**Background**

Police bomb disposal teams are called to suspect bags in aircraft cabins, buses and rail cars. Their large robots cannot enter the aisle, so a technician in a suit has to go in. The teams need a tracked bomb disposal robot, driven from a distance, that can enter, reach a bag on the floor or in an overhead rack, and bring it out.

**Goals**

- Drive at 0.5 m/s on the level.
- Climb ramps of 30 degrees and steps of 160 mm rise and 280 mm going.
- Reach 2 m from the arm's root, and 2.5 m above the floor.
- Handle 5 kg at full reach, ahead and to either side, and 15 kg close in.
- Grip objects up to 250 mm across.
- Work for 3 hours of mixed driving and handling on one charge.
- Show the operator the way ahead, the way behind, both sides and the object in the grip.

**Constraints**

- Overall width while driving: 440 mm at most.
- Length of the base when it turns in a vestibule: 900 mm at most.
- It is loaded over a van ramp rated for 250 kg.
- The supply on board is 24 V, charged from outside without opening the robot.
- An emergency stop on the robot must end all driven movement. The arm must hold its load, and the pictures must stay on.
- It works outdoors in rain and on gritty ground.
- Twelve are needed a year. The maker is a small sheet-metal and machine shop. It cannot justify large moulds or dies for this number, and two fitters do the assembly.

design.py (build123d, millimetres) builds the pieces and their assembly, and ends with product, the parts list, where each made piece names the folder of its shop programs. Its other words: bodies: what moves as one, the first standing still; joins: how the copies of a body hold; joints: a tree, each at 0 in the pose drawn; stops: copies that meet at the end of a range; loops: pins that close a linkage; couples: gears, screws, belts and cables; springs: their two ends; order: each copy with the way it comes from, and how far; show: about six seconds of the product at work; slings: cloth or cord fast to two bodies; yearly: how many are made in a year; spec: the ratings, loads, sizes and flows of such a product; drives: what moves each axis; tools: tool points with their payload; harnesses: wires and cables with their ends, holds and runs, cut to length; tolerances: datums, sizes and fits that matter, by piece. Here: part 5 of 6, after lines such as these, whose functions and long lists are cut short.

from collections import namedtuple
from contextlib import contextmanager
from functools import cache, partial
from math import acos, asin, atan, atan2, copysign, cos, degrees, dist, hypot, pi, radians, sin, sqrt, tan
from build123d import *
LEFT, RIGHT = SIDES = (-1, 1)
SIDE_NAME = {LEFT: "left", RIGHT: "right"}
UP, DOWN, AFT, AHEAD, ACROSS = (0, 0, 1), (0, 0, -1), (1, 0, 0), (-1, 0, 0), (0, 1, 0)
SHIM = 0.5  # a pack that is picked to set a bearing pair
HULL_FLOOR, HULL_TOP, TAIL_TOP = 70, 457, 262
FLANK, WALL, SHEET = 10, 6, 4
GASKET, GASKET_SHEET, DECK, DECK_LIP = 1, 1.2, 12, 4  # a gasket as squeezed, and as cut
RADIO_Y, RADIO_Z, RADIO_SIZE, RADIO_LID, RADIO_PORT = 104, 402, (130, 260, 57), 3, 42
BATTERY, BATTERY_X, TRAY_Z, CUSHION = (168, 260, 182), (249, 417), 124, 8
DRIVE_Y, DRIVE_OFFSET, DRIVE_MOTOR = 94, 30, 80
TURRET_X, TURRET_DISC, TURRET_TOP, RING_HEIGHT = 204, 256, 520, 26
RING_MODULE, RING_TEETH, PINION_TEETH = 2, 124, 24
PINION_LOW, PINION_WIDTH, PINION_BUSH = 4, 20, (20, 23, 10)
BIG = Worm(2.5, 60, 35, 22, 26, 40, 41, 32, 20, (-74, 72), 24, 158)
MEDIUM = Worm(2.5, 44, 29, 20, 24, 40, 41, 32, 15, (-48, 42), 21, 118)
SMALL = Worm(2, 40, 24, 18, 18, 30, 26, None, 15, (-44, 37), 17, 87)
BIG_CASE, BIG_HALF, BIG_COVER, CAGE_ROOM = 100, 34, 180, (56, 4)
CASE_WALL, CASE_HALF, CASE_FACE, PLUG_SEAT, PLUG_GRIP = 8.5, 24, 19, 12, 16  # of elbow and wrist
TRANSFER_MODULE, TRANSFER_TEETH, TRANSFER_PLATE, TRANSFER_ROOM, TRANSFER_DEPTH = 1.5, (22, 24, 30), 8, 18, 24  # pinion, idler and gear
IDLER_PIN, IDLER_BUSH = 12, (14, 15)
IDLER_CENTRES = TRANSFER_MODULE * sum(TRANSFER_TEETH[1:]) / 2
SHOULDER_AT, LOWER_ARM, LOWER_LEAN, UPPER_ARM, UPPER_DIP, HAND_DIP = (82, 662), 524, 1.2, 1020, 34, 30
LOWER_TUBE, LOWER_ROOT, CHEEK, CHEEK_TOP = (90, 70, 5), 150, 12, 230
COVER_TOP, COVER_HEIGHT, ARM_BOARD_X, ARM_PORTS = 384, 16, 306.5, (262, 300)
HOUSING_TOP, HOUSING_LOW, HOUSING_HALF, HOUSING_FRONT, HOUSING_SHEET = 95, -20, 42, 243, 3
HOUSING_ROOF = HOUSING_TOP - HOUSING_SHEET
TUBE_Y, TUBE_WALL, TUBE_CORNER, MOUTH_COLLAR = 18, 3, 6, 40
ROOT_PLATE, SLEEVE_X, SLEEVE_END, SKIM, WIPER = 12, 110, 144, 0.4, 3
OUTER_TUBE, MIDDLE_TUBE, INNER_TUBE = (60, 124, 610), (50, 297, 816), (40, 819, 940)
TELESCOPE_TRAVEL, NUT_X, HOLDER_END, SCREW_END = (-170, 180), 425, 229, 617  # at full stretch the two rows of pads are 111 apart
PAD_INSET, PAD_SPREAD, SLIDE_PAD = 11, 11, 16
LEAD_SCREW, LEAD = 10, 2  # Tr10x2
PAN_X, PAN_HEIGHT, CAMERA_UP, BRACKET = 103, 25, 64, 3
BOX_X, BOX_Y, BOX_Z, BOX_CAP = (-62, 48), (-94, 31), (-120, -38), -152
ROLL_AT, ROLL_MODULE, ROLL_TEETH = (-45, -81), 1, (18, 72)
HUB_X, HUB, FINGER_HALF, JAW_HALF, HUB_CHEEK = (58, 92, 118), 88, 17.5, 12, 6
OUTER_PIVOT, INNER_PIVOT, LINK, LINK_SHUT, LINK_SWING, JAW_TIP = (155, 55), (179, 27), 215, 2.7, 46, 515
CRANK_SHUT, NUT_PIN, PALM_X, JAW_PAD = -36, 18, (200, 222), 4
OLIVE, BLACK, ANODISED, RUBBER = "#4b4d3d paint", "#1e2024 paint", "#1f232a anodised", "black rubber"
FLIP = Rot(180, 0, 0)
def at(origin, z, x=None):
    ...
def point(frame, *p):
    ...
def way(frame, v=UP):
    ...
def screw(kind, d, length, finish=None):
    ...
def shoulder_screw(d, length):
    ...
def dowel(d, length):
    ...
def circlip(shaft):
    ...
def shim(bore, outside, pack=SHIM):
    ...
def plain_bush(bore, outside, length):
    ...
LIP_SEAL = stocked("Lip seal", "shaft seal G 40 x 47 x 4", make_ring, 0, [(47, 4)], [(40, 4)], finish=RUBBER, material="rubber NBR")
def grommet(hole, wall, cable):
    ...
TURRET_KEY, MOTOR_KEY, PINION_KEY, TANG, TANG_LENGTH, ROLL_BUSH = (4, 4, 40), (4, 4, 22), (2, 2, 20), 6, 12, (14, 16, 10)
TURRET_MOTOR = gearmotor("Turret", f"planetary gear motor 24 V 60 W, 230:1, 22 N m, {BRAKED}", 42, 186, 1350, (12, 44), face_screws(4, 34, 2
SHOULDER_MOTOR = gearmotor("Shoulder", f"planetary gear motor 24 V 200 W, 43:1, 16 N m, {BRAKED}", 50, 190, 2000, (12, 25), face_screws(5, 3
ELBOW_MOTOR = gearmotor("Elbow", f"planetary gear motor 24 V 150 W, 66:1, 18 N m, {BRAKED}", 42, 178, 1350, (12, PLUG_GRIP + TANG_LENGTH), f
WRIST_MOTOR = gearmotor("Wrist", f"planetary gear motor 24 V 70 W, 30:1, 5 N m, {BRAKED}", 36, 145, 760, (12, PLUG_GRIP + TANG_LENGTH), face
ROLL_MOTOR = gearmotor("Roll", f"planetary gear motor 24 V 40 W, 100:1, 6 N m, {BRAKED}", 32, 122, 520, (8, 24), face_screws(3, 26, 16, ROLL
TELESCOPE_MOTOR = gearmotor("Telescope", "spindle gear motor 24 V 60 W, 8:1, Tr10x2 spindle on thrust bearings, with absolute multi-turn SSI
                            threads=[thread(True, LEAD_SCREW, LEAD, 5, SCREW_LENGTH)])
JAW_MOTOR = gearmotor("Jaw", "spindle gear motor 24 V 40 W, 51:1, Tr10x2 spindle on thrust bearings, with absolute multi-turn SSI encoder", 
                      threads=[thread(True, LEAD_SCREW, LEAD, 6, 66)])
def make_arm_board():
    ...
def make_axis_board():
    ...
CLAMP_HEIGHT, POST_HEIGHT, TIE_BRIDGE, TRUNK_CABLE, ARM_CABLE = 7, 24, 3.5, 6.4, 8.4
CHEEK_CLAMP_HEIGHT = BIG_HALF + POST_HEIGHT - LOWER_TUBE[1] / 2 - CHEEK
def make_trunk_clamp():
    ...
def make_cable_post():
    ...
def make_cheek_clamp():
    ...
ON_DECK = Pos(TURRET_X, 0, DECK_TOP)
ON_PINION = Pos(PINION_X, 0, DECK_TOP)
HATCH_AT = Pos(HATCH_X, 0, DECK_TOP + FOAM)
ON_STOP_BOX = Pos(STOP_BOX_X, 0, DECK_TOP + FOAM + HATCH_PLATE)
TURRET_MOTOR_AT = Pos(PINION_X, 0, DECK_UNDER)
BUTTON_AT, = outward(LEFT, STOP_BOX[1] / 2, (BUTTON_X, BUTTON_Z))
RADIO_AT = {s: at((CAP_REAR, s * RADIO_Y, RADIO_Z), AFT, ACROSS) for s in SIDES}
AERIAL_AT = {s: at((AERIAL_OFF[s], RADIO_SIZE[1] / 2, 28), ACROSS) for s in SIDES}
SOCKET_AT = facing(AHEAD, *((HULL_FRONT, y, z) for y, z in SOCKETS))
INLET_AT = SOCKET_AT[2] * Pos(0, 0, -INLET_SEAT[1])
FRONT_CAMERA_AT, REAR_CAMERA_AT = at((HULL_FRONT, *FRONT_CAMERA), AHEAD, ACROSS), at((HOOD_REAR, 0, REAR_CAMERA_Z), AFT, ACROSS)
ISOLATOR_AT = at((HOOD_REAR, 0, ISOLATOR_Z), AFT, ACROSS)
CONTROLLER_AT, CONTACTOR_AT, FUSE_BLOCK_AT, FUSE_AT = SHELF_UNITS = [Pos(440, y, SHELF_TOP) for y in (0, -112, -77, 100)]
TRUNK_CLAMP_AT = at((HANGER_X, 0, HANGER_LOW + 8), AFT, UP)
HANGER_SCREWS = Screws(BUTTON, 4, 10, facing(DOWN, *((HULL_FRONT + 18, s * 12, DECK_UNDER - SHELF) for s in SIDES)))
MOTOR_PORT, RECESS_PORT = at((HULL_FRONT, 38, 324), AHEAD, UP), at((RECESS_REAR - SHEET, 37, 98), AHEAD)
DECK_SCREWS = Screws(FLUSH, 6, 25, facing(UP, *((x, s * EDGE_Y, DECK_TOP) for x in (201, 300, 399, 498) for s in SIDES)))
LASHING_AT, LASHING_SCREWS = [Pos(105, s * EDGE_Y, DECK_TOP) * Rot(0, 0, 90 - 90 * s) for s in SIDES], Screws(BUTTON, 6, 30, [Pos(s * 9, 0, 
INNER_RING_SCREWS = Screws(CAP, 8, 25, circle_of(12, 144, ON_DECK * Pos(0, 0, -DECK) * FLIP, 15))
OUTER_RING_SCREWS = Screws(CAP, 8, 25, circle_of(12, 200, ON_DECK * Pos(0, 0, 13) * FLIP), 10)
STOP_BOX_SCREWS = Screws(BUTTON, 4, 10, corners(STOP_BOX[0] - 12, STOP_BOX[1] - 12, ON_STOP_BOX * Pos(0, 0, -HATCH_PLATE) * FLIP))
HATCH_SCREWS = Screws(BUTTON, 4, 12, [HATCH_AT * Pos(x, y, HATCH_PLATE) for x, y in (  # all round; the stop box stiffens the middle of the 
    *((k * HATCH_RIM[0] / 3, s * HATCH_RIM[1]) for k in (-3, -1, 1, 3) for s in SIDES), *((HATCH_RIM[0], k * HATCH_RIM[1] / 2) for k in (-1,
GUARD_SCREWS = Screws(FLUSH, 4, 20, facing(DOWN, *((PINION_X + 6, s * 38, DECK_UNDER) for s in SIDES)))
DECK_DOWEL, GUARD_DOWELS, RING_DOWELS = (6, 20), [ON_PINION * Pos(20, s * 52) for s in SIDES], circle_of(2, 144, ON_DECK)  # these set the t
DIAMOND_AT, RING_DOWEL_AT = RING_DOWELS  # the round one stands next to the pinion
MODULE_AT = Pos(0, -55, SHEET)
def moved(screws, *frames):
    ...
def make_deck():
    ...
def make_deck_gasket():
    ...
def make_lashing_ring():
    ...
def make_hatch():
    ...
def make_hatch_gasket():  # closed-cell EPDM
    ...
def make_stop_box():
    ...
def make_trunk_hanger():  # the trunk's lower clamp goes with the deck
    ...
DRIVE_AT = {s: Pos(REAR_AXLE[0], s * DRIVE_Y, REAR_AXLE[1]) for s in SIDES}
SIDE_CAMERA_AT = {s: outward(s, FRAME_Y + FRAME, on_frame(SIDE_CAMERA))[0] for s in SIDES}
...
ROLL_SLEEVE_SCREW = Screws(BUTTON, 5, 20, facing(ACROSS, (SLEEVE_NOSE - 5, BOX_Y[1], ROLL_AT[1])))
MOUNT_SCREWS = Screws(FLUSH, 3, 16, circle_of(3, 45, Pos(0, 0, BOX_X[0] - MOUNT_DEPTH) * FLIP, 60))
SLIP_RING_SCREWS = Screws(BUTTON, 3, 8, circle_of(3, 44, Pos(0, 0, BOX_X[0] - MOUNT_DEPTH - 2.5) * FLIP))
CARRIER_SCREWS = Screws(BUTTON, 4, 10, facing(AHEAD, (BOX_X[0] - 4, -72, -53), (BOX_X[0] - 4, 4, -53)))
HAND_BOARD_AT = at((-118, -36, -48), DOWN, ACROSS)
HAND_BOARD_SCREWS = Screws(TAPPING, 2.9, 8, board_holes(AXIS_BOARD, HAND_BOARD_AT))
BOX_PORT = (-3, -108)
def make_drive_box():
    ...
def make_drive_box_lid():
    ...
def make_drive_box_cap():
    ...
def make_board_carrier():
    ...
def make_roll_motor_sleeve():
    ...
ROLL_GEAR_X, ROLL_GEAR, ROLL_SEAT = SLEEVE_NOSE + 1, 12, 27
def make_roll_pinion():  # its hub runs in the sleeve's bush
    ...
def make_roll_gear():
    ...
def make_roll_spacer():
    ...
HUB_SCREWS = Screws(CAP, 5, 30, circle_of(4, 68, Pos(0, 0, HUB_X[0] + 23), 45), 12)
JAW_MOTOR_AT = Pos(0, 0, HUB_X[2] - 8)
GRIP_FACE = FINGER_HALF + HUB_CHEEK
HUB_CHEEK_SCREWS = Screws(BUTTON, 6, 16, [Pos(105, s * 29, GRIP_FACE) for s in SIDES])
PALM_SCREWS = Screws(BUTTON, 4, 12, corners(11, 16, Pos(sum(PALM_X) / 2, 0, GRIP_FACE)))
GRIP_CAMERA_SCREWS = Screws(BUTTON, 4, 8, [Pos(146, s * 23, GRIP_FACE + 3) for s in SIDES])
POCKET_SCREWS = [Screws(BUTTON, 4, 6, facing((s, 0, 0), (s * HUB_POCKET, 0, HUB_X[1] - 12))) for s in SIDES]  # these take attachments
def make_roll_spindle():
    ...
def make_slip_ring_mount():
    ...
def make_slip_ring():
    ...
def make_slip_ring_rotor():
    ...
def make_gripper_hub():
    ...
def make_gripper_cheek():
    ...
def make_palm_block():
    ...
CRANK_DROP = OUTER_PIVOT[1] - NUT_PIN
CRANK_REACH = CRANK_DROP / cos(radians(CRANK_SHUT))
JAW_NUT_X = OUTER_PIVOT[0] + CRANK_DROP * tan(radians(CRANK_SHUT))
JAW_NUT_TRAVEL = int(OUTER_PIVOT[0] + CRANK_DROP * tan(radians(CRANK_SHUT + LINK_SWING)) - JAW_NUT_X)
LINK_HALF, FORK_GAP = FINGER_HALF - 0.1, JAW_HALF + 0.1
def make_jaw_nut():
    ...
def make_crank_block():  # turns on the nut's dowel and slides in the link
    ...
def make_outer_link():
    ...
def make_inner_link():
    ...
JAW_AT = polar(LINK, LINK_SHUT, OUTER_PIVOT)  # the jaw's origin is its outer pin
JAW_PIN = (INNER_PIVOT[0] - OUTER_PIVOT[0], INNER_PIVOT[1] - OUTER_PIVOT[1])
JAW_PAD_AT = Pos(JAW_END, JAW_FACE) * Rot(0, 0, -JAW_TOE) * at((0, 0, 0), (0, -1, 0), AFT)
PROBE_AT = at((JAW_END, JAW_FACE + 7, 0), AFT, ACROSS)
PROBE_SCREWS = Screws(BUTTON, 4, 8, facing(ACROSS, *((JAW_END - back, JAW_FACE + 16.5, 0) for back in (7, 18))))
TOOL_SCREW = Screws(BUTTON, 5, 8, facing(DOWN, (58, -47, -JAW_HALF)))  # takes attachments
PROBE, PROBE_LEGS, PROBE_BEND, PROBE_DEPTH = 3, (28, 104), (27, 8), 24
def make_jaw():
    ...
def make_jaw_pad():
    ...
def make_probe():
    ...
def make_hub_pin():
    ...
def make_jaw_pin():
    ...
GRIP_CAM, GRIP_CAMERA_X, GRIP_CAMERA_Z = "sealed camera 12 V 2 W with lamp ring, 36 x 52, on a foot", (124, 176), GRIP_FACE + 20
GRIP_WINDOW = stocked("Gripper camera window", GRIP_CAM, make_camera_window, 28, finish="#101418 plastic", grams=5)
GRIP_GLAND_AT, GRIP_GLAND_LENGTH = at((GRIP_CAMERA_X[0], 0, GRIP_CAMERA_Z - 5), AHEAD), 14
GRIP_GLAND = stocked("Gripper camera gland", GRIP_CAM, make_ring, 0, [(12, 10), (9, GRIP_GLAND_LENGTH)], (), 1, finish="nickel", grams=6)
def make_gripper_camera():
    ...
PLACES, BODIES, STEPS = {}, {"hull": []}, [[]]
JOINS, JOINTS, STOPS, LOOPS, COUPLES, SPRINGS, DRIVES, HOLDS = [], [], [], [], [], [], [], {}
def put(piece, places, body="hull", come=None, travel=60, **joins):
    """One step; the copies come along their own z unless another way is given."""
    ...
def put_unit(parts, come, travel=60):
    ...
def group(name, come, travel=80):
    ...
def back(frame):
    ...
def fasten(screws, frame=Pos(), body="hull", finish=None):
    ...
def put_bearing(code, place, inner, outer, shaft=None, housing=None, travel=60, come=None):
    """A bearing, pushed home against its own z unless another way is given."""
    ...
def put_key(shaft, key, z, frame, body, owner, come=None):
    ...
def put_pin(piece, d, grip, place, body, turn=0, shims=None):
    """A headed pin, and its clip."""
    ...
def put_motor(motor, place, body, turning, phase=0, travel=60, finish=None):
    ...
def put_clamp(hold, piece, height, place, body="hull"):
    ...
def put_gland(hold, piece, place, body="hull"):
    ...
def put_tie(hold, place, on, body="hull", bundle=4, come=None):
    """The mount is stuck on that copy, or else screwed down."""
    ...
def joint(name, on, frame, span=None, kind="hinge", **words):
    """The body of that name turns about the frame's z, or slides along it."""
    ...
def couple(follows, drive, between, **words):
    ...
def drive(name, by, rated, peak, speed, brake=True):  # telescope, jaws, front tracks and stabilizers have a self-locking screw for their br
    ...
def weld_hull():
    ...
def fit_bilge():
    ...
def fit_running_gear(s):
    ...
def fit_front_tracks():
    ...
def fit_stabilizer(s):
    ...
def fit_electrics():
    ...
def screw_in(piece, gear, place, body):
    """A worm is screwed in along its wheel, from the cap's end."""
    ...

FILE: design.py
def fit_shoulder_gear():
    g, worm_at, plate_at, hub = SHOULDER, SHOULDER * BIG_WORM, SHOULDER * TRANSFER, Pos(0, 0, BIG.width / 2)
    case = put(make_shoulder_case, g, "turret")
    near = put_bearing("32908", g * Pos(0, 0, -BIG_BEARING), "shoulder", "turret", housing=case, travel=80)
    with group("shoulder shaft", way(g), 100):
        shaft = put(make_shoulder_shaft, g, "shoulder", press=near)
        wheel = put(make_shoulder_worm_wheel, g, "shoulder", travel=80)
        put(shim(40, 50), g * hub * Pos(0, 0, -SHIM), "shoulder")
    with group("shoulder cover", way(g)):
        cover = put(make_shoulder_cover, g, "turret")
        put_bearing("32908", g * Pos(0, 0, BIG_BEARING) * FLIP, "shoulder", "turret", shaft, cover)
    fasten(BIG_COVER_SCREWS, g, "turret", BLACK)
    for face, housing in zip(BOTH, (cover, case)):
        put(LIP_SEAL, g * face * Pos(0, 0, BIG_HALF - 4), "turret", press=housing)
    worm = screw_in(make_shoulder_worm, BIG, worm_at, "shoulder worm")
    under_cap = g * BIG_CAP_AT * Pos(0, 0, -SHIM)
    for end in (under_cap, plate_at):
        put_bearing("7204", end * Pos(0, 0, -14), "shoulder worm", "turret", worm, case)
    put(shim(37, 47), under_cap, "turret")
    put(make_shoulder_worm_cap, g * BIG_CAP_AT, "turret")
    fasten(BIG_CAP_SCREWS, g * BIG_CAP_AT, "turret")
    put_key(GEAR_SEAT, GEAR_KEY, GEAR_KEY_Z, worm_at, "shoulder worm", worm)
    idler_at, phase = plate_at * Pos(IDLER_CENTRES, 0), 180 / TRANSFER_TEETH[0]
    with group("shoulder motor", way(plate_at), 220):
        plate = put(make_transfer_plate, plate_at, "turret")
        put(dowel(IDLER_PIN, TRANSFER_PLATE + TRANSFER_DEPTH), idler_at, "turret", press=plate)
        put(dowel(*TRANSFER_DOWEL), [plate_at * place for place in TRANSFER_DOWELS], "turret", press=plate)
        motor = put_motor(SHOULDER_MOTOR, plate_at * SHOULDER_MOTOR_AT, "turret", "shoulder motor", phase)
        put(make_motor_band, g * BARREL_AT * Pos(0, 0, BAND_Z), "turret", "tied", tie=motor[0])
    fasten(TRANSFER_SCREWS, plate_at, "turret")
    gear = put(make_transfer_gear, worm_at * Pos(0, 0, BIG.ends[1] + GEAR_START), "shoulder worm", glue=worm)
    pinion = put(make_transfer_pinion, plate_at * SHOULDER_MOTOR_AT * Pos(0, 0, GEAR_START) * Rot(0, 0, phase), "shoulder motor", glue=motor[1])
    with group("shoulder idler", way(idler_at)):
        idler = put(make_transfer_idler, idler_at * Pos(0, 0, TRANSFER_PLATE + 0.2), "shoulder idler")
        put(plain_bush(IDLER_PIN, *IDLER_BUSH), idler_at * Pos(0, 0, TRANSFER_PLATE + (TRANSFER_ROOM - IDLER_BUSH[1]) / 2), "shoulder idler", press=idler)
    put(make_transfer_cover, plate_at * Pos(0, 0, TRANSFER_PLATE), "turret")
    fasten(TRANSFER_LID_SCREWS, plate_at, "turret", BLACK)
    put_clamp("case", make_cable_post, POST_HEIGHT, g * CASE_POST_AT, "turret")
    joint("shoulder", "turret", g, (-137, 83))
    joint("shoulder worm", "turret", worm_at)
    joint("shoulder idler", "turret", idler_at)
    joint("shoulder motor", "turret", plate_at * SHOULDER_MOTOR_AT)
    couple("shoulder worm", "shoulder", [worm, wheel], ratio=BIG.teeth, unit=True)
    couple("shoulder idler", "shoulder worm", [idler, gear], ratio=-TRANSFER_TEETH[2] / TRANSFER_TEETH[1])
    couple("shoulder motor", "shoulder idler", [pinion, idler], ratio=-TRANSFER_TEETH[1] / TRANSFER_TEETH[0])
    drive("shoulder", motor, 450, 590, 6)  # at 7.5 and 9.8 A: 16 N m at 8.3 A, x 30/22 x 60, x 0.38 for worm and gears


def fit_turret():
    joint("turret", "hull", ON_DECK, (-200, 200))
    with group("deck", UP, 220):
        deck = put(make_deck, ON_DECK)
        put(dowel(*DECK_DOWEL), [p * Pos(0, 0, -DECK) for p in (*GUARD_DOWELS, RING_DOWEL_AT)], press=deck)
        put(make_diamond_pin, DIAMOND_AT, press=deck)
        put(plain_bush(*PINION_BUSH), ON_PINION * Pos(0, 0, -PINION_BUSH[2]), press=deck)
        phase = 180 / PINION_TEETH
        motor = put_motor(TURRET_MOTOR, TURRET_MOTOR_AT, "hull", "turret motor", phase)
        pinion = put(make_turret_pinion, ON_PINION * Pos(0, 0, PINION_LOW) * Rot(0, 0, phase), "turret motor", glue=motor[1])
        with group("turret", UP):
            table = put(make_turret_disc, ON_DECK, "turret")
            with group("shoulder gear", UP):
                fit_shoulder_gear()
            fasten(FOOT_SCREWS, SHOULDER, "turret")
            put_gland("turret", make_large_gland, ON_DECK * GLAND_PLACE, "turret")
            put_tie("disc", Pos(160, BIG_HALF + POST_HEIGHT, TURRET_TOP), table, "turret", 8)
            put_tie("under motor", Pos(160, -66, TURRET_TOP), table, "turret", 5)
            _, ring = put_unit([(make_slewing_inner_ring, ON_DECK, "hull"), (make_slewing_outer_ring, ON_DECK, "turret")], DOWN)
            fasten(OUTER_RING_SCREWS, body="turret")
        fasten(INNER_RING_SCREWS)
        with group("pinion guard", [(0, 0, 12), (-100, 0, 0)]):
            guard = put(make_pinion_guard, ON_PINION)
            put(plain_bush(*PINION_BUSH), ON_PINION * Pos(0, 0, GUARD_ROOF), come=DOWN, press=guard)
        fasten(GUARD_SCREWS)
        put(make_trunk_hanger, Pos(), come=DOWN)
        fasten(HANGER_SCREWS)
        put_clamp("hanger", make_trunk_clamp, CLAMP_HEIGHT, TRUNK_CLAMP_AT)
        fit_lower_arm()
    fasten(DECK_SCREWS, finish=OLIVE)
    put(make_lashing_ring, LASHING_AT, travel=40)
    fasten(moved(LASHING_SCREWS, *LASHING_AT))
    put(make_hatch_gasket, HATCH_AT)
    with group("hatch", UP):
        put(make_stop_box, ON_STOP_BOX)
        button = put_unit([(make_stop_switch, BUTTON_AT, "hull"), (make_stop_knob, BUTTON_AT, "stop button")], way(BUTTON_AT))
        put(panel_nut(22, 1), BUTTON_AT * Pos(0, 0, -SHEET) * FLIP, come=[(0, 40, 0), (0, 0, -50)])
        put(make_hatch, HATCH_AT, come=DOWN)
        fasten(STOP_BOX_SCREWS)
    fasten(HATCH_SCREWS, finish=OLIVE)
    joint("turret motor", "hull", ON_PINION)
    joint("stop button", "hull", BUTTON_AT, (-4, 0), "slide", holds_by=button)
    couple("turret motor", "turret", [pinion, ring], ratio=-RING_TEETH / PINION_TEETH)
    drive("turret", motor, 105, 150, 15)


def open_gear(name, gear, piece, g, body, turning):
    """The case of the elbow or the wrist, with the two bearings that go in before the wheel."""
    case = put(piece, g, body)
    cone = put_bearing("30202", g * worm_place(gear) * Pos(0, 0, gear.ends[1]) * FLIP, f"{name} worm", body, housing=case, travel=120)
    return case, cone, put_bearing(GEAR_BEARINGS[gear][0], g * Pos(0, 0, -bearing_seat(gear, 0)[1]), turning, body, housing=case)


def close_gear(name, gear, pieces, g, case, cone, shaft, wheel, body, turning, motor, ratio):
    """The cover, worm and motor."""
    worm_at, worm_body, cap_at, motor_at = g * worm_place(gear), f"{name} worm", g * CAP_AT[gear], g * MOTOR_AT[gear]
    with group(f"{name} cover", way(g)):
        cover = put(pieces[0], g, body)
        put_bearing(GEAR_BEARINGS[gear][1], g * Pos(0, 0, bearing_seat(gear, 1)[1]) * FLIP, turning, body, shaft, cover)
    fasten(COVER_SCREWS[gear], g, body, BLACK)
    worm = screw_in(pieces[1], gear, worm_at, worm_body)
    JOINS.append([cone, worm, "press"])
    put_bearing("30202", worm_at * Pos(0, 0, gear.ends[0] + SHIM), worm_body, body, worm, case, come=back(worm_at))
    put(shim(WORM_CAGE_ROOM[0], 35), cap_at * Pos(0, 0, -SHIM), body)
    put(make_worm_cap, cap_at, body)
    fasten(WORM_CAP_SCREWS, cap_at, body)
    with group(f"{name} motor", [way(g, (PLUG_SEAT + TANG_LENGTH + 1, 0, 0)), way(g, (0, 0, 70))]):
        put(pieces[2], motor_at, body)
        parts = put_motor(motor, motor_at, body, worm_body, finish=BLACK)
    joint(worm_body, body, worm_at)
    couple(worm_body, name, [worm, wheel], ratio=ratio, unit=True)
    return parts


def fit_lower_arm():
    body, middle = "shoulder", Pos(0, 0, CHEEK_Z + CHEEK / 2)
    with group("lower arm", ACROSS, 120):
        tube = put(make_lower_arm_tube, LOWER, body)
        put(make_arm_root_block, LOWER, body, way(LOWER, AHEAD), 100)
        put(make_arm_bung, LOWER * Pos(LOWER_ARM - 88, 0) * ALONG, body, travel=140, glue=tube)
        put(grommet(20, LOWER_TUBE[2], ARM_CABLE + 1), [LOWER * Pos(x, 0, CHEEK_Z) for x in ARM_PORTS], body, snap=tube)
        put(make_shoulder_cheek, LOWER * middle, body)
        fasten(CHEEK_SCREWS, LOWER, body, BLACK)
        put_clamp("cheek", make_cheek_clamp, CHEEK_CLAMP_HEIGHT, LOWER * CHEEK_CLAMP_AT, body)
        put_clamp("arm", make_cable_post, POST_HEIGHT, LOWER * ARM_POST_AT, body)
    put(make_shoulder_cheek, LOWER * middle.inverse(), body, back(LOWER))
    fasten(CHEEK_SCREWS, LOWER * FLIP, body, BLACK)
    for face in BOTH:
        put(make_shoulder_flange, SHOULDER * face, body)
        fasten(BIG_FLANGE_SCREWS, SHOULDER * face, body)
        put(make_shaft_cap, SHOULDER * face * SHAFT_CAP_AT, body)
        fasten(SHAFT_CAP_SCREWS, SHOULDER * face * SHAFT_CAP_AT, body)


def fit_telescope():
    t = UPPER * TUBE
    sleeve = put(make_root_sleeve, t, "elbow")
    outer = put(make_outer_tube, t, "elbow", weld=sleeve)
    with group("telescope motor", back(t), 520):
        holder = put(make_motor_holder, t * Pos(0, 0, SLEEVE_X), "elbow")
        motor = put_motor(TELESCOPE_MOTOR, t * TELESCOPE_MOTOR_AT, "elbow", "telescope screw", travel=520)
        put(make_cable_guide, t * Pos(0, 0, HOLDER_END), "elbow", glue=put(make_guide_cuff, t * Pos(0, 0, HOLDER_END), "elbow", travel=410, glue=holder))
    with group("sliding tubes", way(t), 340):
        middle = put(make_middle_tube, t, "telescope")
        inner = put(make_inner_tube, t, "telescope", weld=put(make_step_collar, t * Pos(0, 0, MIDDLE_TUBE[2]), "telescope", weld=middle))
        put_tie("inner tube", t * at((-7, TUBE_WALL - INNER_TUBE[0] / 2, INNER_TUBE[1] + 8), ACROSS, UP), inner, "telescope", 6, [way(t, (0, 2, 0)), way(t, (0, 0, 120))])
        with group("telescope nut", back(t), 160):
            nut = put(make_telescope_nut, t * Pos(0, 0, NUT_X), "telescope")
            for s in SIDES:
                put_tie(f"nut {SIDE_NAME[s]}", t * NUT_TIE_AT[s], None, "telescope", 6)
        for place in NUT_SCREWS.places:
            fasten(NUT_SCREWS._replace(places=[place]), t, "telescope", BLACK)
        for pair in zip(HEEL_PADS[::2], HEEL_PADS[1::2]):
            put(shim(8, 14), [t * p for p in pair], "telescope")
            put(make_heel_pad, [t * p for p in pair], "telescope", press=middle)
    for pair in zip(MOUTH_PADS[::2], MOUTH_PADS[1::2]):
        put(make_mouth_pad, [t * p for p in pair], "elbow")
        put(shim(10, SLIDE_PAD), [t * p * Pos(0, 0, -SKIM - SHIM) for p in pair], "elbow")
    put(make_mouth_wiper, t * Pos(0, 0, OUTER_TUBE[2]), "elbow", "threaded", glue=outer)  # stretched over the step collar
    put(make_mouth_collar, t * Pos(0, 0, MOUTH), "elbow", travel=400)
    for place in COLLAR_SCREWS.places:
        fasten(COLLAR_SCREWS._replace(places=[place]), t, "elbow", BLACK)
    joint("telescope", "elbow", t, TELESCOPE_TRAVEL, "slide")
    joint("telescope screw", "elbow", t * TELESCOPE_MOTOR_AT)
    couple("telescope screw", "telescope", [motor[1], nut], ratio=-360 / LEAD)
    drive("telescope", motor, 1100, 1600, 13)  # at full stretch the pads drag with 450 N, and with 780 N in grit

def fit_main_camera():
    pan = UPPER * PAN_AT
    tilt, lens = pan * TILT_SERVO_AT, pan * MAIN_CAMERA_AT
    drive("camera pan", put_unit([(make_camera_servo, pan, "elbow"), (make_camera_servo_horn, pan, "camera pan")], way(pan)), 2, 3, 60, brake=False)
    fasten(SERVO_SCREWS, pan, "elbow")
    put(make_camera_yoke, pan, "camera pan")
    fasten(HORN_SCREWS, pan, "camera pan")
    with group("main camera", way(pan), 100):
        drive("camera tilt", put_unit([(make_camera_servo, tilt, "camera pan"), (make_camera_servo_horn, tilt, "camera tilt")], way(tilt)), 2, 3, 60, brake=False)
        put(make_camera_cradle, pan, "camera tilt", way(tilt))
        fasten(HORN_SCREWS, tilt, "camera tilt")
        put_unit([(make_main_camera, lens, "camera tilt"), (make_camera_lamp, lens, "camera tilt"), (MAIN_WINDOW, lens * Pos(0, 0, LENS), "camera tilt")], way(pan))
        fasten(CRADLE_SCREWS, pan, "camera tilt")
        put(make_camera_lever, lens * Pos(*LEVER_SEAT), "camera tilt")
    fasten(SERVO_SCREWS, tilt, "camera pan")
    joint("camera pan", "elbow", pan, (-180, 180))
    joint("camera tilt", "camera pan", tilt, (-90, 7))  # from upright until it lies on the housing, which would fill its view below that


def fit_upper_arm():
    g = UPPER
    joint("elbow", "shoulder", g, (UPPER_DIP - 60, UPPER_DIP + 98))  # the links lie in one plane, and meet beyond both ends
    with group("elbow gear", UP, 130):
        case, cone, near = open_gear("elbow", MEDIUM, make_elbow_case, g, "elbow", "shoulder")
        with group("elbow shaft", way(g)):
            shaft = put(make_elbow_shaft, g, "shoulder", press=near)
            wheel = put(make_elbow_worm_wheel, g, "shoulder")
        motor = close_gear("elbow", MEDIUM, (make_elbow_gear_cover, make_elbow_worm, make_elbow_motor_flange), g, case, cone, shaft, wheel, "elbow", "shoulder", ELBOW_MOTOR, -MEDIUM.teeth)
        for place in PLUG_SPOTS[MEDIUM]:
            put(shoulder_screw(*PLUG_PIN), g * place * Pos(0, 0, -PLUG_PIN[1]), "elbow", travel=24)
        drive("elbow", motor, 320, 420, 7)  # at 5.8 and 7.6 A: 18 N m at 6.3 A, x 44 x 0.44
        put(make_root_plate, g * TUBE, "elbow", travel=160)
        fasten(BEAM_SCREWS, g, "elbow")
        with group("telescope", way(g, AFT), 140):
            fit_telescope()
        for screws in SLEEVE_SCREWS:
            fasten(screws, g, "elbow")
    for face in BOTH:
        put(make_elbow_flange, g * face, "shoulder")
        fasten(ELBOW_FLANGE_SCREWS, g * face, "shoulder", BLACK)


def fit_wrist():
    g = WRIST
    joint("wrist", "telescope", g, (HAND_DIP - UPPER_DIP - 110, HAND_DIP - UPPER_DIP + 110))
    with group("wrist gear", way(g, AHEAD)):
        case, cone, near = open_gear("wrist", SMALL, make_wrist_case, g, "telescope", "wrist")
        with group("wrist shaft", back(g), 60):  # the dowels are pressed on the bench, with the disc's back on a ring anvil
            shaft = put(make_wrist_shaft, g, "wrist", press=near)
            put(dowel(*WRIST_DOWEL), [HAND * p * FLIP for p in WRIST_DOWELS], "wrist", press=shaft)
        wheel = put(make_wrist_worm_wheel, g, "wrist")
        drive("wrist", close_gear("wrist", SMALL, (make_gear_cover, make_wrist_worm, make_motor_plug), g, case, cone, shaft, wheel, "telescope", "wrist", WRIST_MOTOR, SMALL.teeth), 85, 125, 15)
        for screws in PLUG_SCREWS:
            fasten(screws, g, "telescope", BLACK)
        put(circlip(WRIST_JOURNAL), g * Pos(0, 0, WRIST_FAR), "wrist", snap=shaft)
        put_tie("wrist", g * Pos(32, 0, CASE_HALF), "Gear cover-1", "telescope", 6)
        put(make_neck_ring, g * Pos(NECK_X - NECK_RING, 0) * ALONG, "telescope", travel=90)
    fasten(NECK_SCREWS, UPPER * TUBE, "telescope")


def fit_drive_box():
    r, motor_at, (rear, front) = HAND * ROLL, HAND * ROLL_MOTOR_AT, BOX_X
    box = put(make_drive_box, HAND, "wrist", back(HAND))
    fasten(WRIST_SCREWS, HAND, "wrist")
    put_tie("gears", HAND * at((13, BOX_POCKET, ROLL_AT[1]), (0, -1, 0), UP), box, "wrist", 6)
    put_tie("box", HAND * at((-28, SADDLE, BOX_PORT[1]), (0, -1, 0), AFT), box, "wrist", 6)
    rings = [put_bearing("6810", r * Pos(0, 0, front - 7), "roll", "wrist", housing=box), put_bearing("6805", r * Pos(0, 0, rear + 7) * FLIP, "roll", "wrist", housing=box)]
    put(make_roll_spacer, r * Pos(0, 0, rear + 7), "roll", travel=130)
    gear = put(make_roll_gear, r * Pos(0, 0, ROLL_GEAR_X), "roll", back(HAND), 100)
    spindle = put(make_roll_spindle, r, "roll", travel=130, press=rings)
    put(circlip(25), r * Pos(0, 0, rear) * FLIP, "roll", snap=spindle)
    fit_gripper()  # its leads are fed back through the spindle, and plugged to the slip ring behind the box
    put(make_slip_ring_mount, r, "wrist", back(r))
    fasten(MOUNT_SCREWS, r, "wrist")
    _, rotor = put_unit([(make_slip_ring, r, "wrist"), (make_slip_ring_rotor, r, "roll")], back(r))
    JOINS.append([rotor, spindle, "glue"])  # a bead of silicone, which lets the rotor float
    fasten(SLIP_RING_SCREWS, r, "wrist")
    put(make_board_carrier, HAND, "wrist", back(r), 100)
    fasten(CARRIER_SCREWS, HAND, "wrist")
    put(make_axis_board, HAND * HAND_BOARD_AT, "wrist", [way(HAND, (0, 0, -4)), way(HAND, (-70, 0, 0))])
    fasten(HAND_BOARD_SCREWS, HAND, "wrist")
    phase = 180 / ROLL_TEETH[0]
    with group("roll motor", back(r), 160):
        put(plain_bush(*ROLL_BUSH), motor_at, "wrist", press=put(make_roll_motor_sleeve, motor_at, "wrist"))
        motor = put_motor(ROLL_MOTOR, motor_at, "wrist", "roll motor", phase, 70)
        pinion = put(make_roll_pinion, motor_at * Pos(0, 0, ROLL_GEAR_X - ROLL_MOTOR_X - 0.5) * Rot(0, 0, phase), "roll motor", glue=motor[1])
    fasten(ROLL_SLEEVE_SCREW, HAND, "wrist", BLACK)
    joint("roll", "wrist", r)
    joint("roll motor", "wrist", motor_at)
    couple("roll motor", "roll", [pinion, gear], ratio=-ROLL_TEETH[1] / ROLL_TEETH[0])
    drive("roll", motor, 22, 30, 45)


def fit_gripper():
    r = GRIP * ALONG
    nut_at = r * Pos(0, 0, JAW_NUT_X)
    with group("gripper hub", way(r)):
        put(make_gripper_hub, r, "roll")
        motor = put_motor(JAW_MOTOR, r * JAW_MOTOR_AT, "roll", "jaw screw", travel=130)
    for screws in (HUB_SCREWS, *POCKET_SCREWS):
        fasten(screws, r, "roll")
    nut = put(make_jaw_nut, nut_at, "jaws")
    joint("jaws", "roll", nut_at, (0, JAW_NUT_TRAVEL), "slide")
    joint("jaw screw", "roll", r * JAW_MOTOR_AT)
    couple("jaw screw", "jaws", [motor[1], nut], ratio=-360 / LEAD)
    drive("jaws", motor, 3000, 4600, 3)  # at the nut: a grip of 390 to 600 N
    put(make_gripper_cheek, GRIP * Pos(0, 0, FINGER_HALF), "roll")
    fasten(HUB_CHEEK_SCREWS, GRIP, "roll")
    put(make_palm_block, GRIP * Pos(sum(PALM_X) / 2, 0), "roll", way(r))
    fasten(PALM_SCREWS, GRIP, "roll")
    for name, face, toward in zip(("upper", "lower"), BOTH, (FLIP, Pos())):
        f = GRIP * face
        jaw_at, body = f * Pos(*JAW_AT), f"{name} jaw"
        with group(f"{name} finger", way(f, ACROSS), 100):
            jaw = put(make_jaw, jaw_at, body)
            put(make_jaw_pad, jaw_at * JAW_PAD_AT, body, glue=jaw)
            if name == "lower":
                put(make_probe, jaw_at * PROBE_AT * Pos(0, 0, -PROBE_DEPTH) * Rot(0, 0, 180), body)
            fasten(PROBE_SCREWS, jaw_at, body)
            fasten(TOOL_SCREW, jaw_at, body)
            for link, piece, pivot in (("inner", make_inner_link, INNER_PIVOT), ("outer", make_outer_link, OUTER_PIVOT)):
                place = f * Pos(*pivot) * Rot(0, 0, LINK_SHUT)
                put(piece, place, f"{name} {link} link", way(place, AHEAD))
                put_pin(make_jaw_pin, 8, 2 * LINK_HALF, place * Pos(LINK, 0) * toward * Pos(0, 0, LINK_HALF), body)
                joint(f"{name} {link} link", "roll", place, (0, LINK_SWING))
            block_at = f * Pos(JAW_NUT_X, NUT_PIN) * Rot(0, 0, CRANK_SHUT - 90)
            for prong in BOTH:
                put(make_crank_block, block_at * prong, f"{name} crank blocks")
        put(dowel(6, 32), f * Pos(JAW_NUT_X, NUT_PIN) * toward * Pos(0, 0, -16), "jaws", press=nut)
        joint(body, f"{name} outer link", jaw_at, (-LINK_SWING, 0))
        LOOPS.append({"between": [f"{name} inner link", body], "at": point(jaw_at, *JAW_PIN), "axis": way(f)})
        joint(f"{name} crank blocks", f"{name} outer link", block_at * ALONG, (round(CRANK_DROP - CRANK_REACH), 0), "slide")
        LOOPS.append({"between": [f"{name} crank blocks", "jaws"], "at": point(block_at), "axis": way(f)})
    near = GRIP * FLIP
    put(make_gripper_cheek, near * Pos(0, 0, FINGER_HALF), "roll")
    fasten(HUB_CHEEK_SCREWS, near, "roll")
    fasten(PALM_SCREWS, near, "roll")
    for (x, y), s in ((pivot, s) for pivot in (OUTER_PIVOT, INNER_PIVOT) for s in SIDES):
        put_pin(make_hub_pin, 8, 2 * GRIP_FACE, near * Pos(x, s * y, GRIP_FACE), "roll")
    put_unit([(make_gripper_camera, near, "roll"), (GRIP_GLAND, near * GRIP_GLAND_AT, "roll"), (GRIP_WINDOW, near * at((GRIP_CAMERA_X[1] - 5, 0, GRIP_CAMERA_Z), AFT), "roll")], way(near))
    fasten(GRIP_CAMERA_SCREWS, near, "roll")


def close_covers():
    put(make_drive_box_lid, HAND * Pos(0, 0, BOX_Z[0]), "wrist", back(HAND))
    fasten(BOX_LID_SCREWS, HAND, "wrist")
    put(make_drive_box_cap, HAND, "wrist", way(HAND, AHEAD), 100)
    fasten(BOX_CAP_SCREWS, HAND, "wrist")
    put(make_wrist_cable_cap, WRIST, "telescope")
    fasten(WRIST_CAP_SCREWS, WRIST, "telescope")
    with group("elbow housing", way(UPPER, ACROSS), 130):
        near = put(make_left_elbow_housing, UPPER, "elbow")
        housing = put(make_right_elbow_housing, UPPER, "elbow", weld=near)
        put(make_housing_nose, UPPER, "elbow", way(UPPER, AFT), weld=[near, housing])
        put(make_elbow_buffer, UPPER * at((-100, HOUSING_ROOF - BUFFER[1] / 2, 0), AFT, UP), "elbow", way(UPPER, AHEAD), glue=near)
        put(grommet(22, HOUSING_SHEET, 17), UPPER * HOUSING_PORT, "elbow", snap=housing)
        put_clamp("housing", make_cable_post, POST_HEIGHT, UPPER * HOUSING_POST_AT, "elbow")
        put(make_accessory_rail, UPPER * ROOF_RAIL_AT, "elbow")
        fasten(ROOF_RAIL_SCREWS, UPPER * ROOF_RAIL_AT, "elbow")
        fit_main_camera()
    for place in ROOF_SCREWS.places[::-1]:  # the camera is panned aside for the driver
        put(screw(*ROOF_SCREWS[:3], BLACK), UPPER * place, "elbow", [way(UPPER, (0, 12, 0)), way(UPPER, (copysign(160, place.position.X - PAN_X), 0, 0))])
    with group("arm cover", AFT):
        put(make_arm_cover, LOWER, "shoulder")
        put(make_arm_board, LOWER * ARM_BOARD_AT, "shoulder")
        fasten(ARM_BOARD_SCREWS, LOWER, "shoulder")
    fasten(ARM_COVER_SCREWS, LOWER, "shoulder", BLACK)


weld_hull()
fit_bilge()
for s in SIDES:
    fit_running_gear(s)
fit_front_tracks()
for s in SIDES:
    fit_stabilizer(s)
fit_electrics()
put(make_deck_gasket, Pos(0, 0, HULL_TOP))
fit_turret()
fit_upper_arm()
fit_wrist()
fit_drive_box()
close_covers()


# ---------------------------------------------------------------- wiring
#
# Rails; each is fused for the thinnest wire behind it, and all fuses lie under the hatch or reset themselves
#   FUSED      24 V, 62 A with all drives pulling: two gel blocks in series, through the 70 A fuse and the isolator to the contactor, in 25 mm2
#   +24V       24 V, 59 A: behind the contactor; 38 A to the traction controller, the rest to the fuse block
#   ARM_24V    16 A, blade fuse 20 A: shoulder 7.5 A and elbow 5.8 A at their ratings together; the lesser axes share the rest, and the hand's branch has 6 A
#   HULL_24V   5 A, blade fuse 7.5 A: turret, front tracks and stabilizers, which slow down when they pull together
#   BATTERY    2.5 A, blade fuse 5 A, ahead of the contactor: the main board
#   CHARGE     28 V, 6 A, blade fuse 7.5 A: from a mains charger at the front socket, which also buffers the batteries in work
#   four converters of 12 V 2 A on BATTERY: RADIO_12V 1.1 A; HULL_12V 0.8 A and ARM_12V 1 A for cameras and logic; SOCKET_12V 1 A. Each camera has its own fuse
#   SERVO_12V  1 A of 2 A, from ARM_24V on the arm board
#   BRAKE_24V  1 A: fused on the arm board and each axis board
#   +3V3       1 A on each board, from ahead of the contactor: controller, transceiver and encoders
# Drivers, each with its brake output and, but for the tracks, the clock and data of its absolute encoder, so that no axis needs homing
#   tracks: traction controller, by the two track motor harnesses
#   turret, left stabilizer: Axis board-1 J3, J4; front tracks, right stabilizer: Axis board-2 J3, J4; a harness each
#   shoulder: Arm board J3, by the trunk; elbow, telescope: Arm board J4, J5, by the arm harness
#   wrist, jaws, roll: Axis board-3 J3, J4, J5, by the arm harness; the jaws through the slip ring and the gripper harness
#   camera pan and tilt, and the main camera's zoom, focus and lamp: CAN nodes on Arm board J6; the camera's 0.7 A return by a ground wire of its own, on pin 8
#   one axis board serves three places, so some of its sockets stay free
# The boards' Micro-Fit sockets differ by their pin-out: 8 ways for the bus, 10 for a motor, 12 for the trunk, all empty past the eighth; the camera head's is a DF11.
# Each camera on the arm has its own coax, whose screen meets ground only at the main board.
# The stop button lies in series with the contactor's coil and its driver: it takes +24V off all bridges and servos, and the brakes fall in; encoders and cameras stay alive.

BUS = ("+24V", "GND", "+12V", "CANH", "CANL", "GND", "VIDEO_RETURN", "VIDEO")
TRUNK = ("+12V", "CANH", "CANL", "GND", "VIDEO_RETURN", "VIDEO", "HEAD_RETURN", "HEAD_VIDEO")
HEAD = ("SERVO_12V", "GND", "HEAD_12V", "CANH", "CANL", "HEAD_RETURN", "HEAD_VIDEO", "GND")
HEAD_AMPS = (0.5, 0.5, 0.7, 0.2, 0.2, 0.2, 0.2, 0.7)  # beyond the pan servo
CAMERA, FEED, CHARGE = ("CAMERA_12V", *BUS[6:]), ("CHARGE", "HULL_24V", "ARM_24V", "BATTERY", "GND", "GND"), ("CHARGE", "CHARGE", "GND", "GND")
NODE, OUTLET = ((rail, "GND", "CANH", "CANL") for rail in ("HULL_12V", "SOCKET_12V"))
MONITOR, MODEM = ("RADIO_12V", "GND", "MONITOR"), ("RADIO_12V", "GND", "TX", "RX")
COAX, CAN_PAIR, SSI_PAIRS = ("high-flex micro coax 75 ohm", 1.2), ("1x2x0.08 screened twisted pair, torsion robot cable", 2), ("2x2x0.08 screened twisted pairs, torsion robot cable", 2.4)
COLOURS = ("red", "black", "orange", "yellow", "green", "blue", "white", "grey")
MAIN, HULL_BOARDS, HAND_BOARD, ARM = "Main board-1", {LEFT: "Axis board-1", RIGHT: "Axis board-2"}, "Axis board-3", "Arm board-1"
HULL_OPEN = "Deck gasket-1"
HARNESSES = []
CUT_LENGTHS = {  # the free lengths from stop to stop, in the order of the runs
    "Battery link": [36], "Battery plus": [112], "Battery minus": [117], "Fuse to isolator": [195], "Isolator to contactor": [205],
    "Contactor to controller": [106], "Board feed": [53, 95, 90], "Contactor coil": [120],
    "Track motor left": [100, 115], "Track brake and encoder left": [160], "Track motor right": [100, 115],
    "Track brake and encoder right": [160], "Hull bus": [130], "Hull bus link": [270], "Traction bus": [90], "Stop button": [200],
    "Turret socket": [95, 170, 115], "Turret motor": [45], "Tilt actuator": [180, 145, 143, 115], "Stabilizer left": [275, 125], "Stabilizer right": [270, 125],
    "Front camera": [85, 165], "Rear camera": [220, 150], "Side cameras": [50, 55, 55, 50, 260, 95, 95, 190, 205, 115],
    "Panel sockets": [125, 135, 140, 130], "Charging inlet": [175, 155],
    "Video transmitter": [225, 160, 160, 105], "Video aerial": [105], "Radio modem": [225, 220], "Control aerial": [105],
    "Trunk": [65, 80, 250, 300, 100, 75, 75, 55, 125, 80, 95, 245, 210, 46, 65, 43],
    "Arm": [45, 53, 68, 60, 85, 340, 80, 185, 70, 44, 95, 61, 480, 60, 399, 165, 125, 20, 290, 65, 100, 65, 55, 43, 43, 55, 33, 32],
    "Gripper": [85, 14, 135], "Camera head": [110], "Main camera": [33],
}


def motor_nets(channel, brake=True):
    return f"MOTOR{channel}+", f"MOTOR{channel}-", *(("BRAKE_24V", f"BRAKE{channel}") if brake else (None, None)), "+3V3", "GND", f"CLOCK{channel}", f"DATA{channel}"


def plug(board, number, **words):
    return {"board": board, "ref": f"J{number}", "keyed": "numbered sleeve", **words}


def end(copy, frame, spot=(0, 0, 0), out=DOWN, by="lead", row=None, **words):
    return {"on": copy, "by": by, "at": point(frame, *spot), "out": way(frame, out), **({"row": way(frame, row)} if row else {}), **words}


def lug(copy, frame, spot, height, out):
    return end(copy, frame, (*spot, height + STUD_SEAT), out, "ring M6", UP)


def breakout(frame, spot, along):
    return {"at": point(frame, *spot), "along": way(frame, along)}


def via(frame, *spots):
    return [point(frame, *spot) for spot in spots]


def covered(*run, by="braid"):
    return {"via": run, "cover": by}


def wires(a, b, nets, *amps, kind="PTFE", first=1, finest=26):
    """Pin to pin; amps are those of the first wires, and the rest carry signals."""
    size = lambda load: next(min(gauge, finest) for most, gauge in ((1.2, 26), (3, 22), (4.8, 20), (7, 18), (9, 16), (20, 12)) if load <= most)
    loads = [*amps, *[0.2] * len(nets)]
    return [[net, f"{a}.{k + 1}", f"{b}.{k + first}", f"AWG{size(loads[k])} {kind} {COLOURS[k]}", loads[k]] for k, net in enumerate(nets) if net]


def cable(kind, a, b, nets, start, stop, first=1, amps=0.2):
    """A coax or screened cable for the pins from start to stop."""
    return [{"kind": kind[0], "d": kind[1], "from": a, "to": b, "cores": [[nets[k - 1], str(k), str(k + first - 1), COLOURS[k - 1], amps] for k in range(start, stop + 1)]}]


def motor_leads(a, b, nets, amps):
    return wires(a, b, nets[:4], amps, amps) + cable(SSI_PAIRS, a, b, nets, 5, 8)


def harness(name, after, stops, runs, *looms, **words):
    """stops: its ends and breakouts; clamps, glands and ties are known by their names."""
    runs, lengths = [run if isinstance(run, dict) else {"via": run} for run in runs], iter(CUT_LENGTHS[name])
    stops = {stop: stops.get(stop) or HOLDS[stop] for run in runs for stop in run["via"] if isinstance(stop, str)}
    for run in runs:
        *leading, last = run["via"]
        run["via"] = [*(item for stop in leading for item in ([stop, next(lengths)] if stop in stops else [stop])), last]
    HARNESSES.append({"name": name, "after": after, "ends": {k: v for k, v in stops.items() if "along" not in v}, "holds": {k: v for k, v in stops.items() if "along" in v},
                      "runs": runs, **{word: [lead for loom in looms for lead in loom if isinstance(lead, form)] for word, form in (("wires", list), ("cables", dict))}, **words})


def wire_power():
    strapped, later = "Battery strap-1", {"after": "@electronics shelf"}  # the posts are done up and capped before the shelf covers them
    cell = lambda k, pole, out: lug(f"Battery-{k}", PLACES["Battery"][k - 1], BATTERY_POSTS[pole], BATTERY[2], out)
    fuse = lambda which, out: lug("Fuse holder-1", FUSE_AT, TWO_STUDS[which], FUSE_HEIGHT, out)
    isolator = lambda k: lug("Isolator-1", ISOLATOR_AT * FLIP, ISOLATOR_STUDS[k][:2], ISOLATOR_DEPTH, (0, -1, 0))
    contactor = lambda which, out: lug("Contactor-1", CONTACTOR_AT, TWO_STUDS[which], CONTACTOR_HEIGHT + BUSBAR, out)
    controller = lambda which, out, lift=0: lug("Traction controller-1", CONTROLLER_AT, CONTROLLER_STUDS[which], CONTROLLER_HEIGHT + lift, out)
    for name, after, net, amps, a, b, run in (
            ("Battery link", strapped, "MIDDLE", 62, cell(1, "-", AFT), cell(2, "+", AFT), []),
            ("Battery plus", strapped, "CELLS", 62, cell(1, "+", AFT), fuse("front", AHEAD) | later, [(366, 100, 346)]),
            ("Battery minus", strapped, "GND", 62, cell(2, "-", (0.3, 1, 0)), controller("B-", (-1, 0.2, 0)) | later, [(358, 60, 346)]),
            ("Fuse to isolator", "@motor hood", "FUSED", 62, fuse("rear", AFT), isolator(1), [(512, 84, 370), (548, 30, 372)]),
            ("Isolator to contactor", "@motor hood", "LIVE", 62, contactor("rear", AFT), isolator(0), [(512, -84, 380), (548, -30, 372)]),
            ("Contactor to controller", "@motor hood", "+24V", 38, contactor("front", AHEAD), controller("B+", AHEAD), [(378, -80, 390)])):
        harness(name, after, {"a": a, "b": b}, [["a", *run, "b"]], [[net, "a.1", "b.1", f"25 mm2 flex {'black' if net == 'GND' else 'red'}", amps]])
    harness("Board feed", "@motor hood", {"main": plug(MAIN, 1), "fuses": end("Fuse block-1", FUSE_BLOCK_AT, (0, 8, CONTACTOR_HEIGHT), UP, "spade 6.3", AFT, pitch=7),
                                          "minus": controller("B-", (0, -1, 0), 2), "fork": breakout(Pos(), (388, -26, 422), AFT)},
            [["main", "fork"], ["fork", (428, -50, 432), "fuses"], ["fork", (416, 4, 398), "minus"]],
            wires("main", "fuses", FEED[:4], 6, 5, 16, 2.5, finest=16), [["GND", f"main.{k}", "minus.1", "AWG12 PTFE black", 12] for k in (5, 6)])
    for s, letter, copy in ((LEFT, "L", "Traction gearmotor-1"), (RIGHT, "R", "Traction gearmotor-2")):
        face = DRIVE_AT[s] * Pos(3 - DRIVE_OFFSET - DRIVE_MOTOR / 2, 0)
        harness(f"Track motor {SIDE_NAME[s]}", "@electronics shelf",
                {"plus": controller(f"{letter}+", AFT), "minus": controller(f"{letter}-", AFT), "motor": end(copy, face, (0, 0, 234), AHEAD, row=(0, -s, 0), pitch=6)},
                [["plus", "motor"], ["minus", "motor"]], [[f"{letter}+", "plus.1", "motor.1", "4 mm2 flex red", 19], [f"{letter}-", "minus.1", "motor.2", "4 mm2 flex black", 19]])
        harness(f"Track brake and encoder {SIDE_NAME[s]}", "@electronics shelf",
                {"controller": end("Traction controller-1", CONTROLLER_AT, (2, s * 22, CONTROLLER_HEIGHT), UP, "Micro-Fit 2x3", ACROSS, keyed="numbered sleeve"), "motor": end(copy, face, (0, 0, 250), AHEAD)},
                [["controller", (490, s * 64, 426), "motor"]], wires("controller", "motor", ("BRAKE+", "BRAKE-", "+5V", "GND", "A", "B"), 0.6, 0.6))


def simple(name, a, b, run, nets, *amps, after=HULL_OPEN, cover="braid", **words):
    harness(name, after, {"a": a, "b": b}, [{"via": ["a", *run, "b"], "cover": cover}], wires("a", "b", nets, *amps, **words))


def picture(number):
    return f"CAMERA{number}_12V", "GND", f"PICTURE{number}"

def wire_hull():
    left, right = HULL_BOARDS.values()
    simple("Hull bus", plug(MAIN, 3), plug(left, 1), [(272, -74, 412)], ("HULL_24V>+24V", "GND", "HULL_12V>+12V", *BUS[3:5]), 5, 5, cover="twisted")
    simple("Hull bus link", plug(left, 2), plug(right, 1), [(298, -70, 424), (290, 40, 424)], BUS[:5], 5, 5, cover="twisted")
    simple("Contactor coil", plug(MAIN, 11), end("Contactor-1", CONTACTOR_AT, (-36, 0, 16), AHEAD), [(358, -74, 384)], ("STOP", "COIL"), cover="twisted")
    simple("Traction bus", plug(MAIN, 12), end("Traction controller-1", CONTROLLER_AT, (-28, 24, CONTROLLER_HEIGHT), UP, "JST PH 4", ACROSS), [(384, 28, 400)], NODE, cover="twisted")
    simple("Stop button", plug(MAIN, 10), end("Stop switch-1", BUTTON_AT, (0, 0, -40), by="screw", pitch=8), [(366, 30, 430), (372, 18, 466)], ("LOGIC_24V", "STOP"), cover="sleeve")
    simple("Turret socket", plug(left, 3), end("Motor socket-1", MOTOR_PORT, (0, 0, -16), by="solder", pitch=1.4), [(248, -92, 392), "edge left", (140, -88, 316), "roof", (130, 20, 296)], motor_nets(1), 2.5, 2.5)
    simple("Turret motor", end("Turret gearmotor-1", TURRET_MOTOR_AT, (0, (TURRET_MOTOR.d - 3) / 2, 10 - TURRET_MOTOR.length), ACROSS),
           end("Motor socket-1", MOTOR_PORT, (0, 0, 3.5), UP, "M12 8", exit=DOWN, amps=6), [], motor_nets(1), 2.5, 2.5, after="@deck", cover="sleeve")
    simple("Tilt actuator", plug(right, 3), end("Tilt actuator-1", TILT_AT, (0, 50, 60), ACROSS),
           [(205, 122, 400), "tilt high", "tilt low", (150, 112, 100), "floor", (232, 96, 90)], motor_nets(1, False), 4.2, 4.2)
    for s, board in HULL_BOARDS.items():
        simple(f"Stabilizer {SIDE_NAME[s]}", plug(board, 4, fitted_in_place=True), end(f"Stabilizer actuator-{1 + (s == RIGHT)}", STRUT_AT[s], (STRUT_SECTION[1], s * 12, 70), AFT),
               [(330, s * 100, 428), (455, s * 112, 434), f"{SIDE_NAME[s]} flank", (452, s * 196, 440)], motor_nets(2, False), 1.7, 1.7, kind="silicone", cover="sleeve")
    simple("Front camera", plug(MAIN, 4, fitted_in_place=True), end("Driving camera-1", FRONT_CAMERA_AT), [(244, 46, 384), "edge right", (140, 56, 410)], picture(1))
    simple("Rear camera", plug(MAIN, 7, fitted_in_place=True), end("Driving camera-2", REAR_CAMERA_AT), [(400, 2, 426), "window"], picture(4))
    harness("Side cameras", HULL_OPEN,
            {"main left": plug(MAIN, 5, fitted_in_place=True), "main right": plug(MAIN, 6, fitted_in_place=True), "left": end("Side camera-1", SIDE_CAMERA_AT[LEFT], by="M8 3"),
             "right": end("Side camera-2", SIDE_CAMERA_AT[RIGHT], by="M8 3", keyed="numbered sleeve"), "inner fork": breakout(Pos(), (268, 34, 402), ACROSS), "outer fork": breakout(Pos(), (-132, 2, 154), AFT)},
            [["main left", "inner fork"], ["main right", "inner fork"], ["outer fork", "left"], ["outer fork", "right"],
             covered("inner fork", (230, 100, 420), (150, 126, 400), "cameras high", "cameras middle", "cameras low", (140, 100, 108), (190, 66, 104), "recess", (50, 37, 140), "frame", "outer fork", by="sleeve")],
            wires("main left", "left", picture(2), kind="silicone", finest=24), wires("main right", "right", picture(3), kind="silicone", finest=24))
    sockets = {f"socket {k}": end(f"Panel socket-{k}", place, (0, 0, -16), by="solder", pitch=2.5) for k, place in enumerate(SOCKET_AT[:2], 1)}
    harness("Panel sockets", HULL_OPEN, {"main": plug(MAIN, 13), **sockets},
            [covered("main", (246, -44, 404), "edge middle", (156, -98, 364), "socket 2"), ["socket 2", (126, -84, 348), "front wall", (126, 76, 350), "socket 1"]],
            wires("main", "socket 2", OUTLET, 1, 1), wires("socket 2", "socket 1", OUTLET, 1, 1))
    simple("Charging inlet", plug(MAIN, 14), end("Charging socket-1", INLET_AT, (0, 0, -16), by="solder", pitch=2.5),
           [(280, -10, 412), (240, 34, 376), "edge inner", (150, 60, 330)], CHARGE, 3, 3, 3, 3)
    tops = {s: RADIO_AT[s] * MODULE_AT * Pos(0, MODULE[1] / 2, 18) for s in SIDES}
    harness("Video transmitter", "Video aerial-1", {"a": plug(MAIN, 8), "b": end("Video transmitter-1", tops[LEFT], out=ACROSS, by="JST PH 3", row=AFT, fitted_in_place=True)},
            [["a", (400, -12, 436), "window left", (570, -6, 440), (608, 22, 458), "hood", (626, 24, 536), (656, 18, 528), (672, 8, 484), "radio", (668, -86, 452), "b"]],
            cable(("3x0.22 PUR camera cable", 4.6), "a", "b", MONITOR, 1, 3, amps=0.7))
    simple("Radio modem", plug(MAIN, 9), end("Radio modem-1", tops[RIGHT], out=ACROSS, by="JST PH 4", row=AFT),
           [(400, 12, 436), "window right", (606, 48, 440), (630, 90, 444), point(RADIO_AT[RIGHT], 0, RADIO_PORT, 2)], MODEM, 0.7, 0.7, after="Control aerial-1")
    for s, name, whip in ((LEFT, "Video transmitter", "Video aerial"), (RIGHT, "Radio modem", "Control aerial")):
        harness(whip, f"{whip}-1", {"a": end(f"{name}-1", tops[s], (s * 28, 0, 0), ACROSS, "SMA"), "b": end(f"{whip}-1", RADIO_AT[s] * AERIAL_AT[s], (0, 0, -14))}, [["a", "b"]],
                cables=[{"kind": "coax RG174", "d": 2.8, "from": "a", "to": "b", "amps": 0.2}])
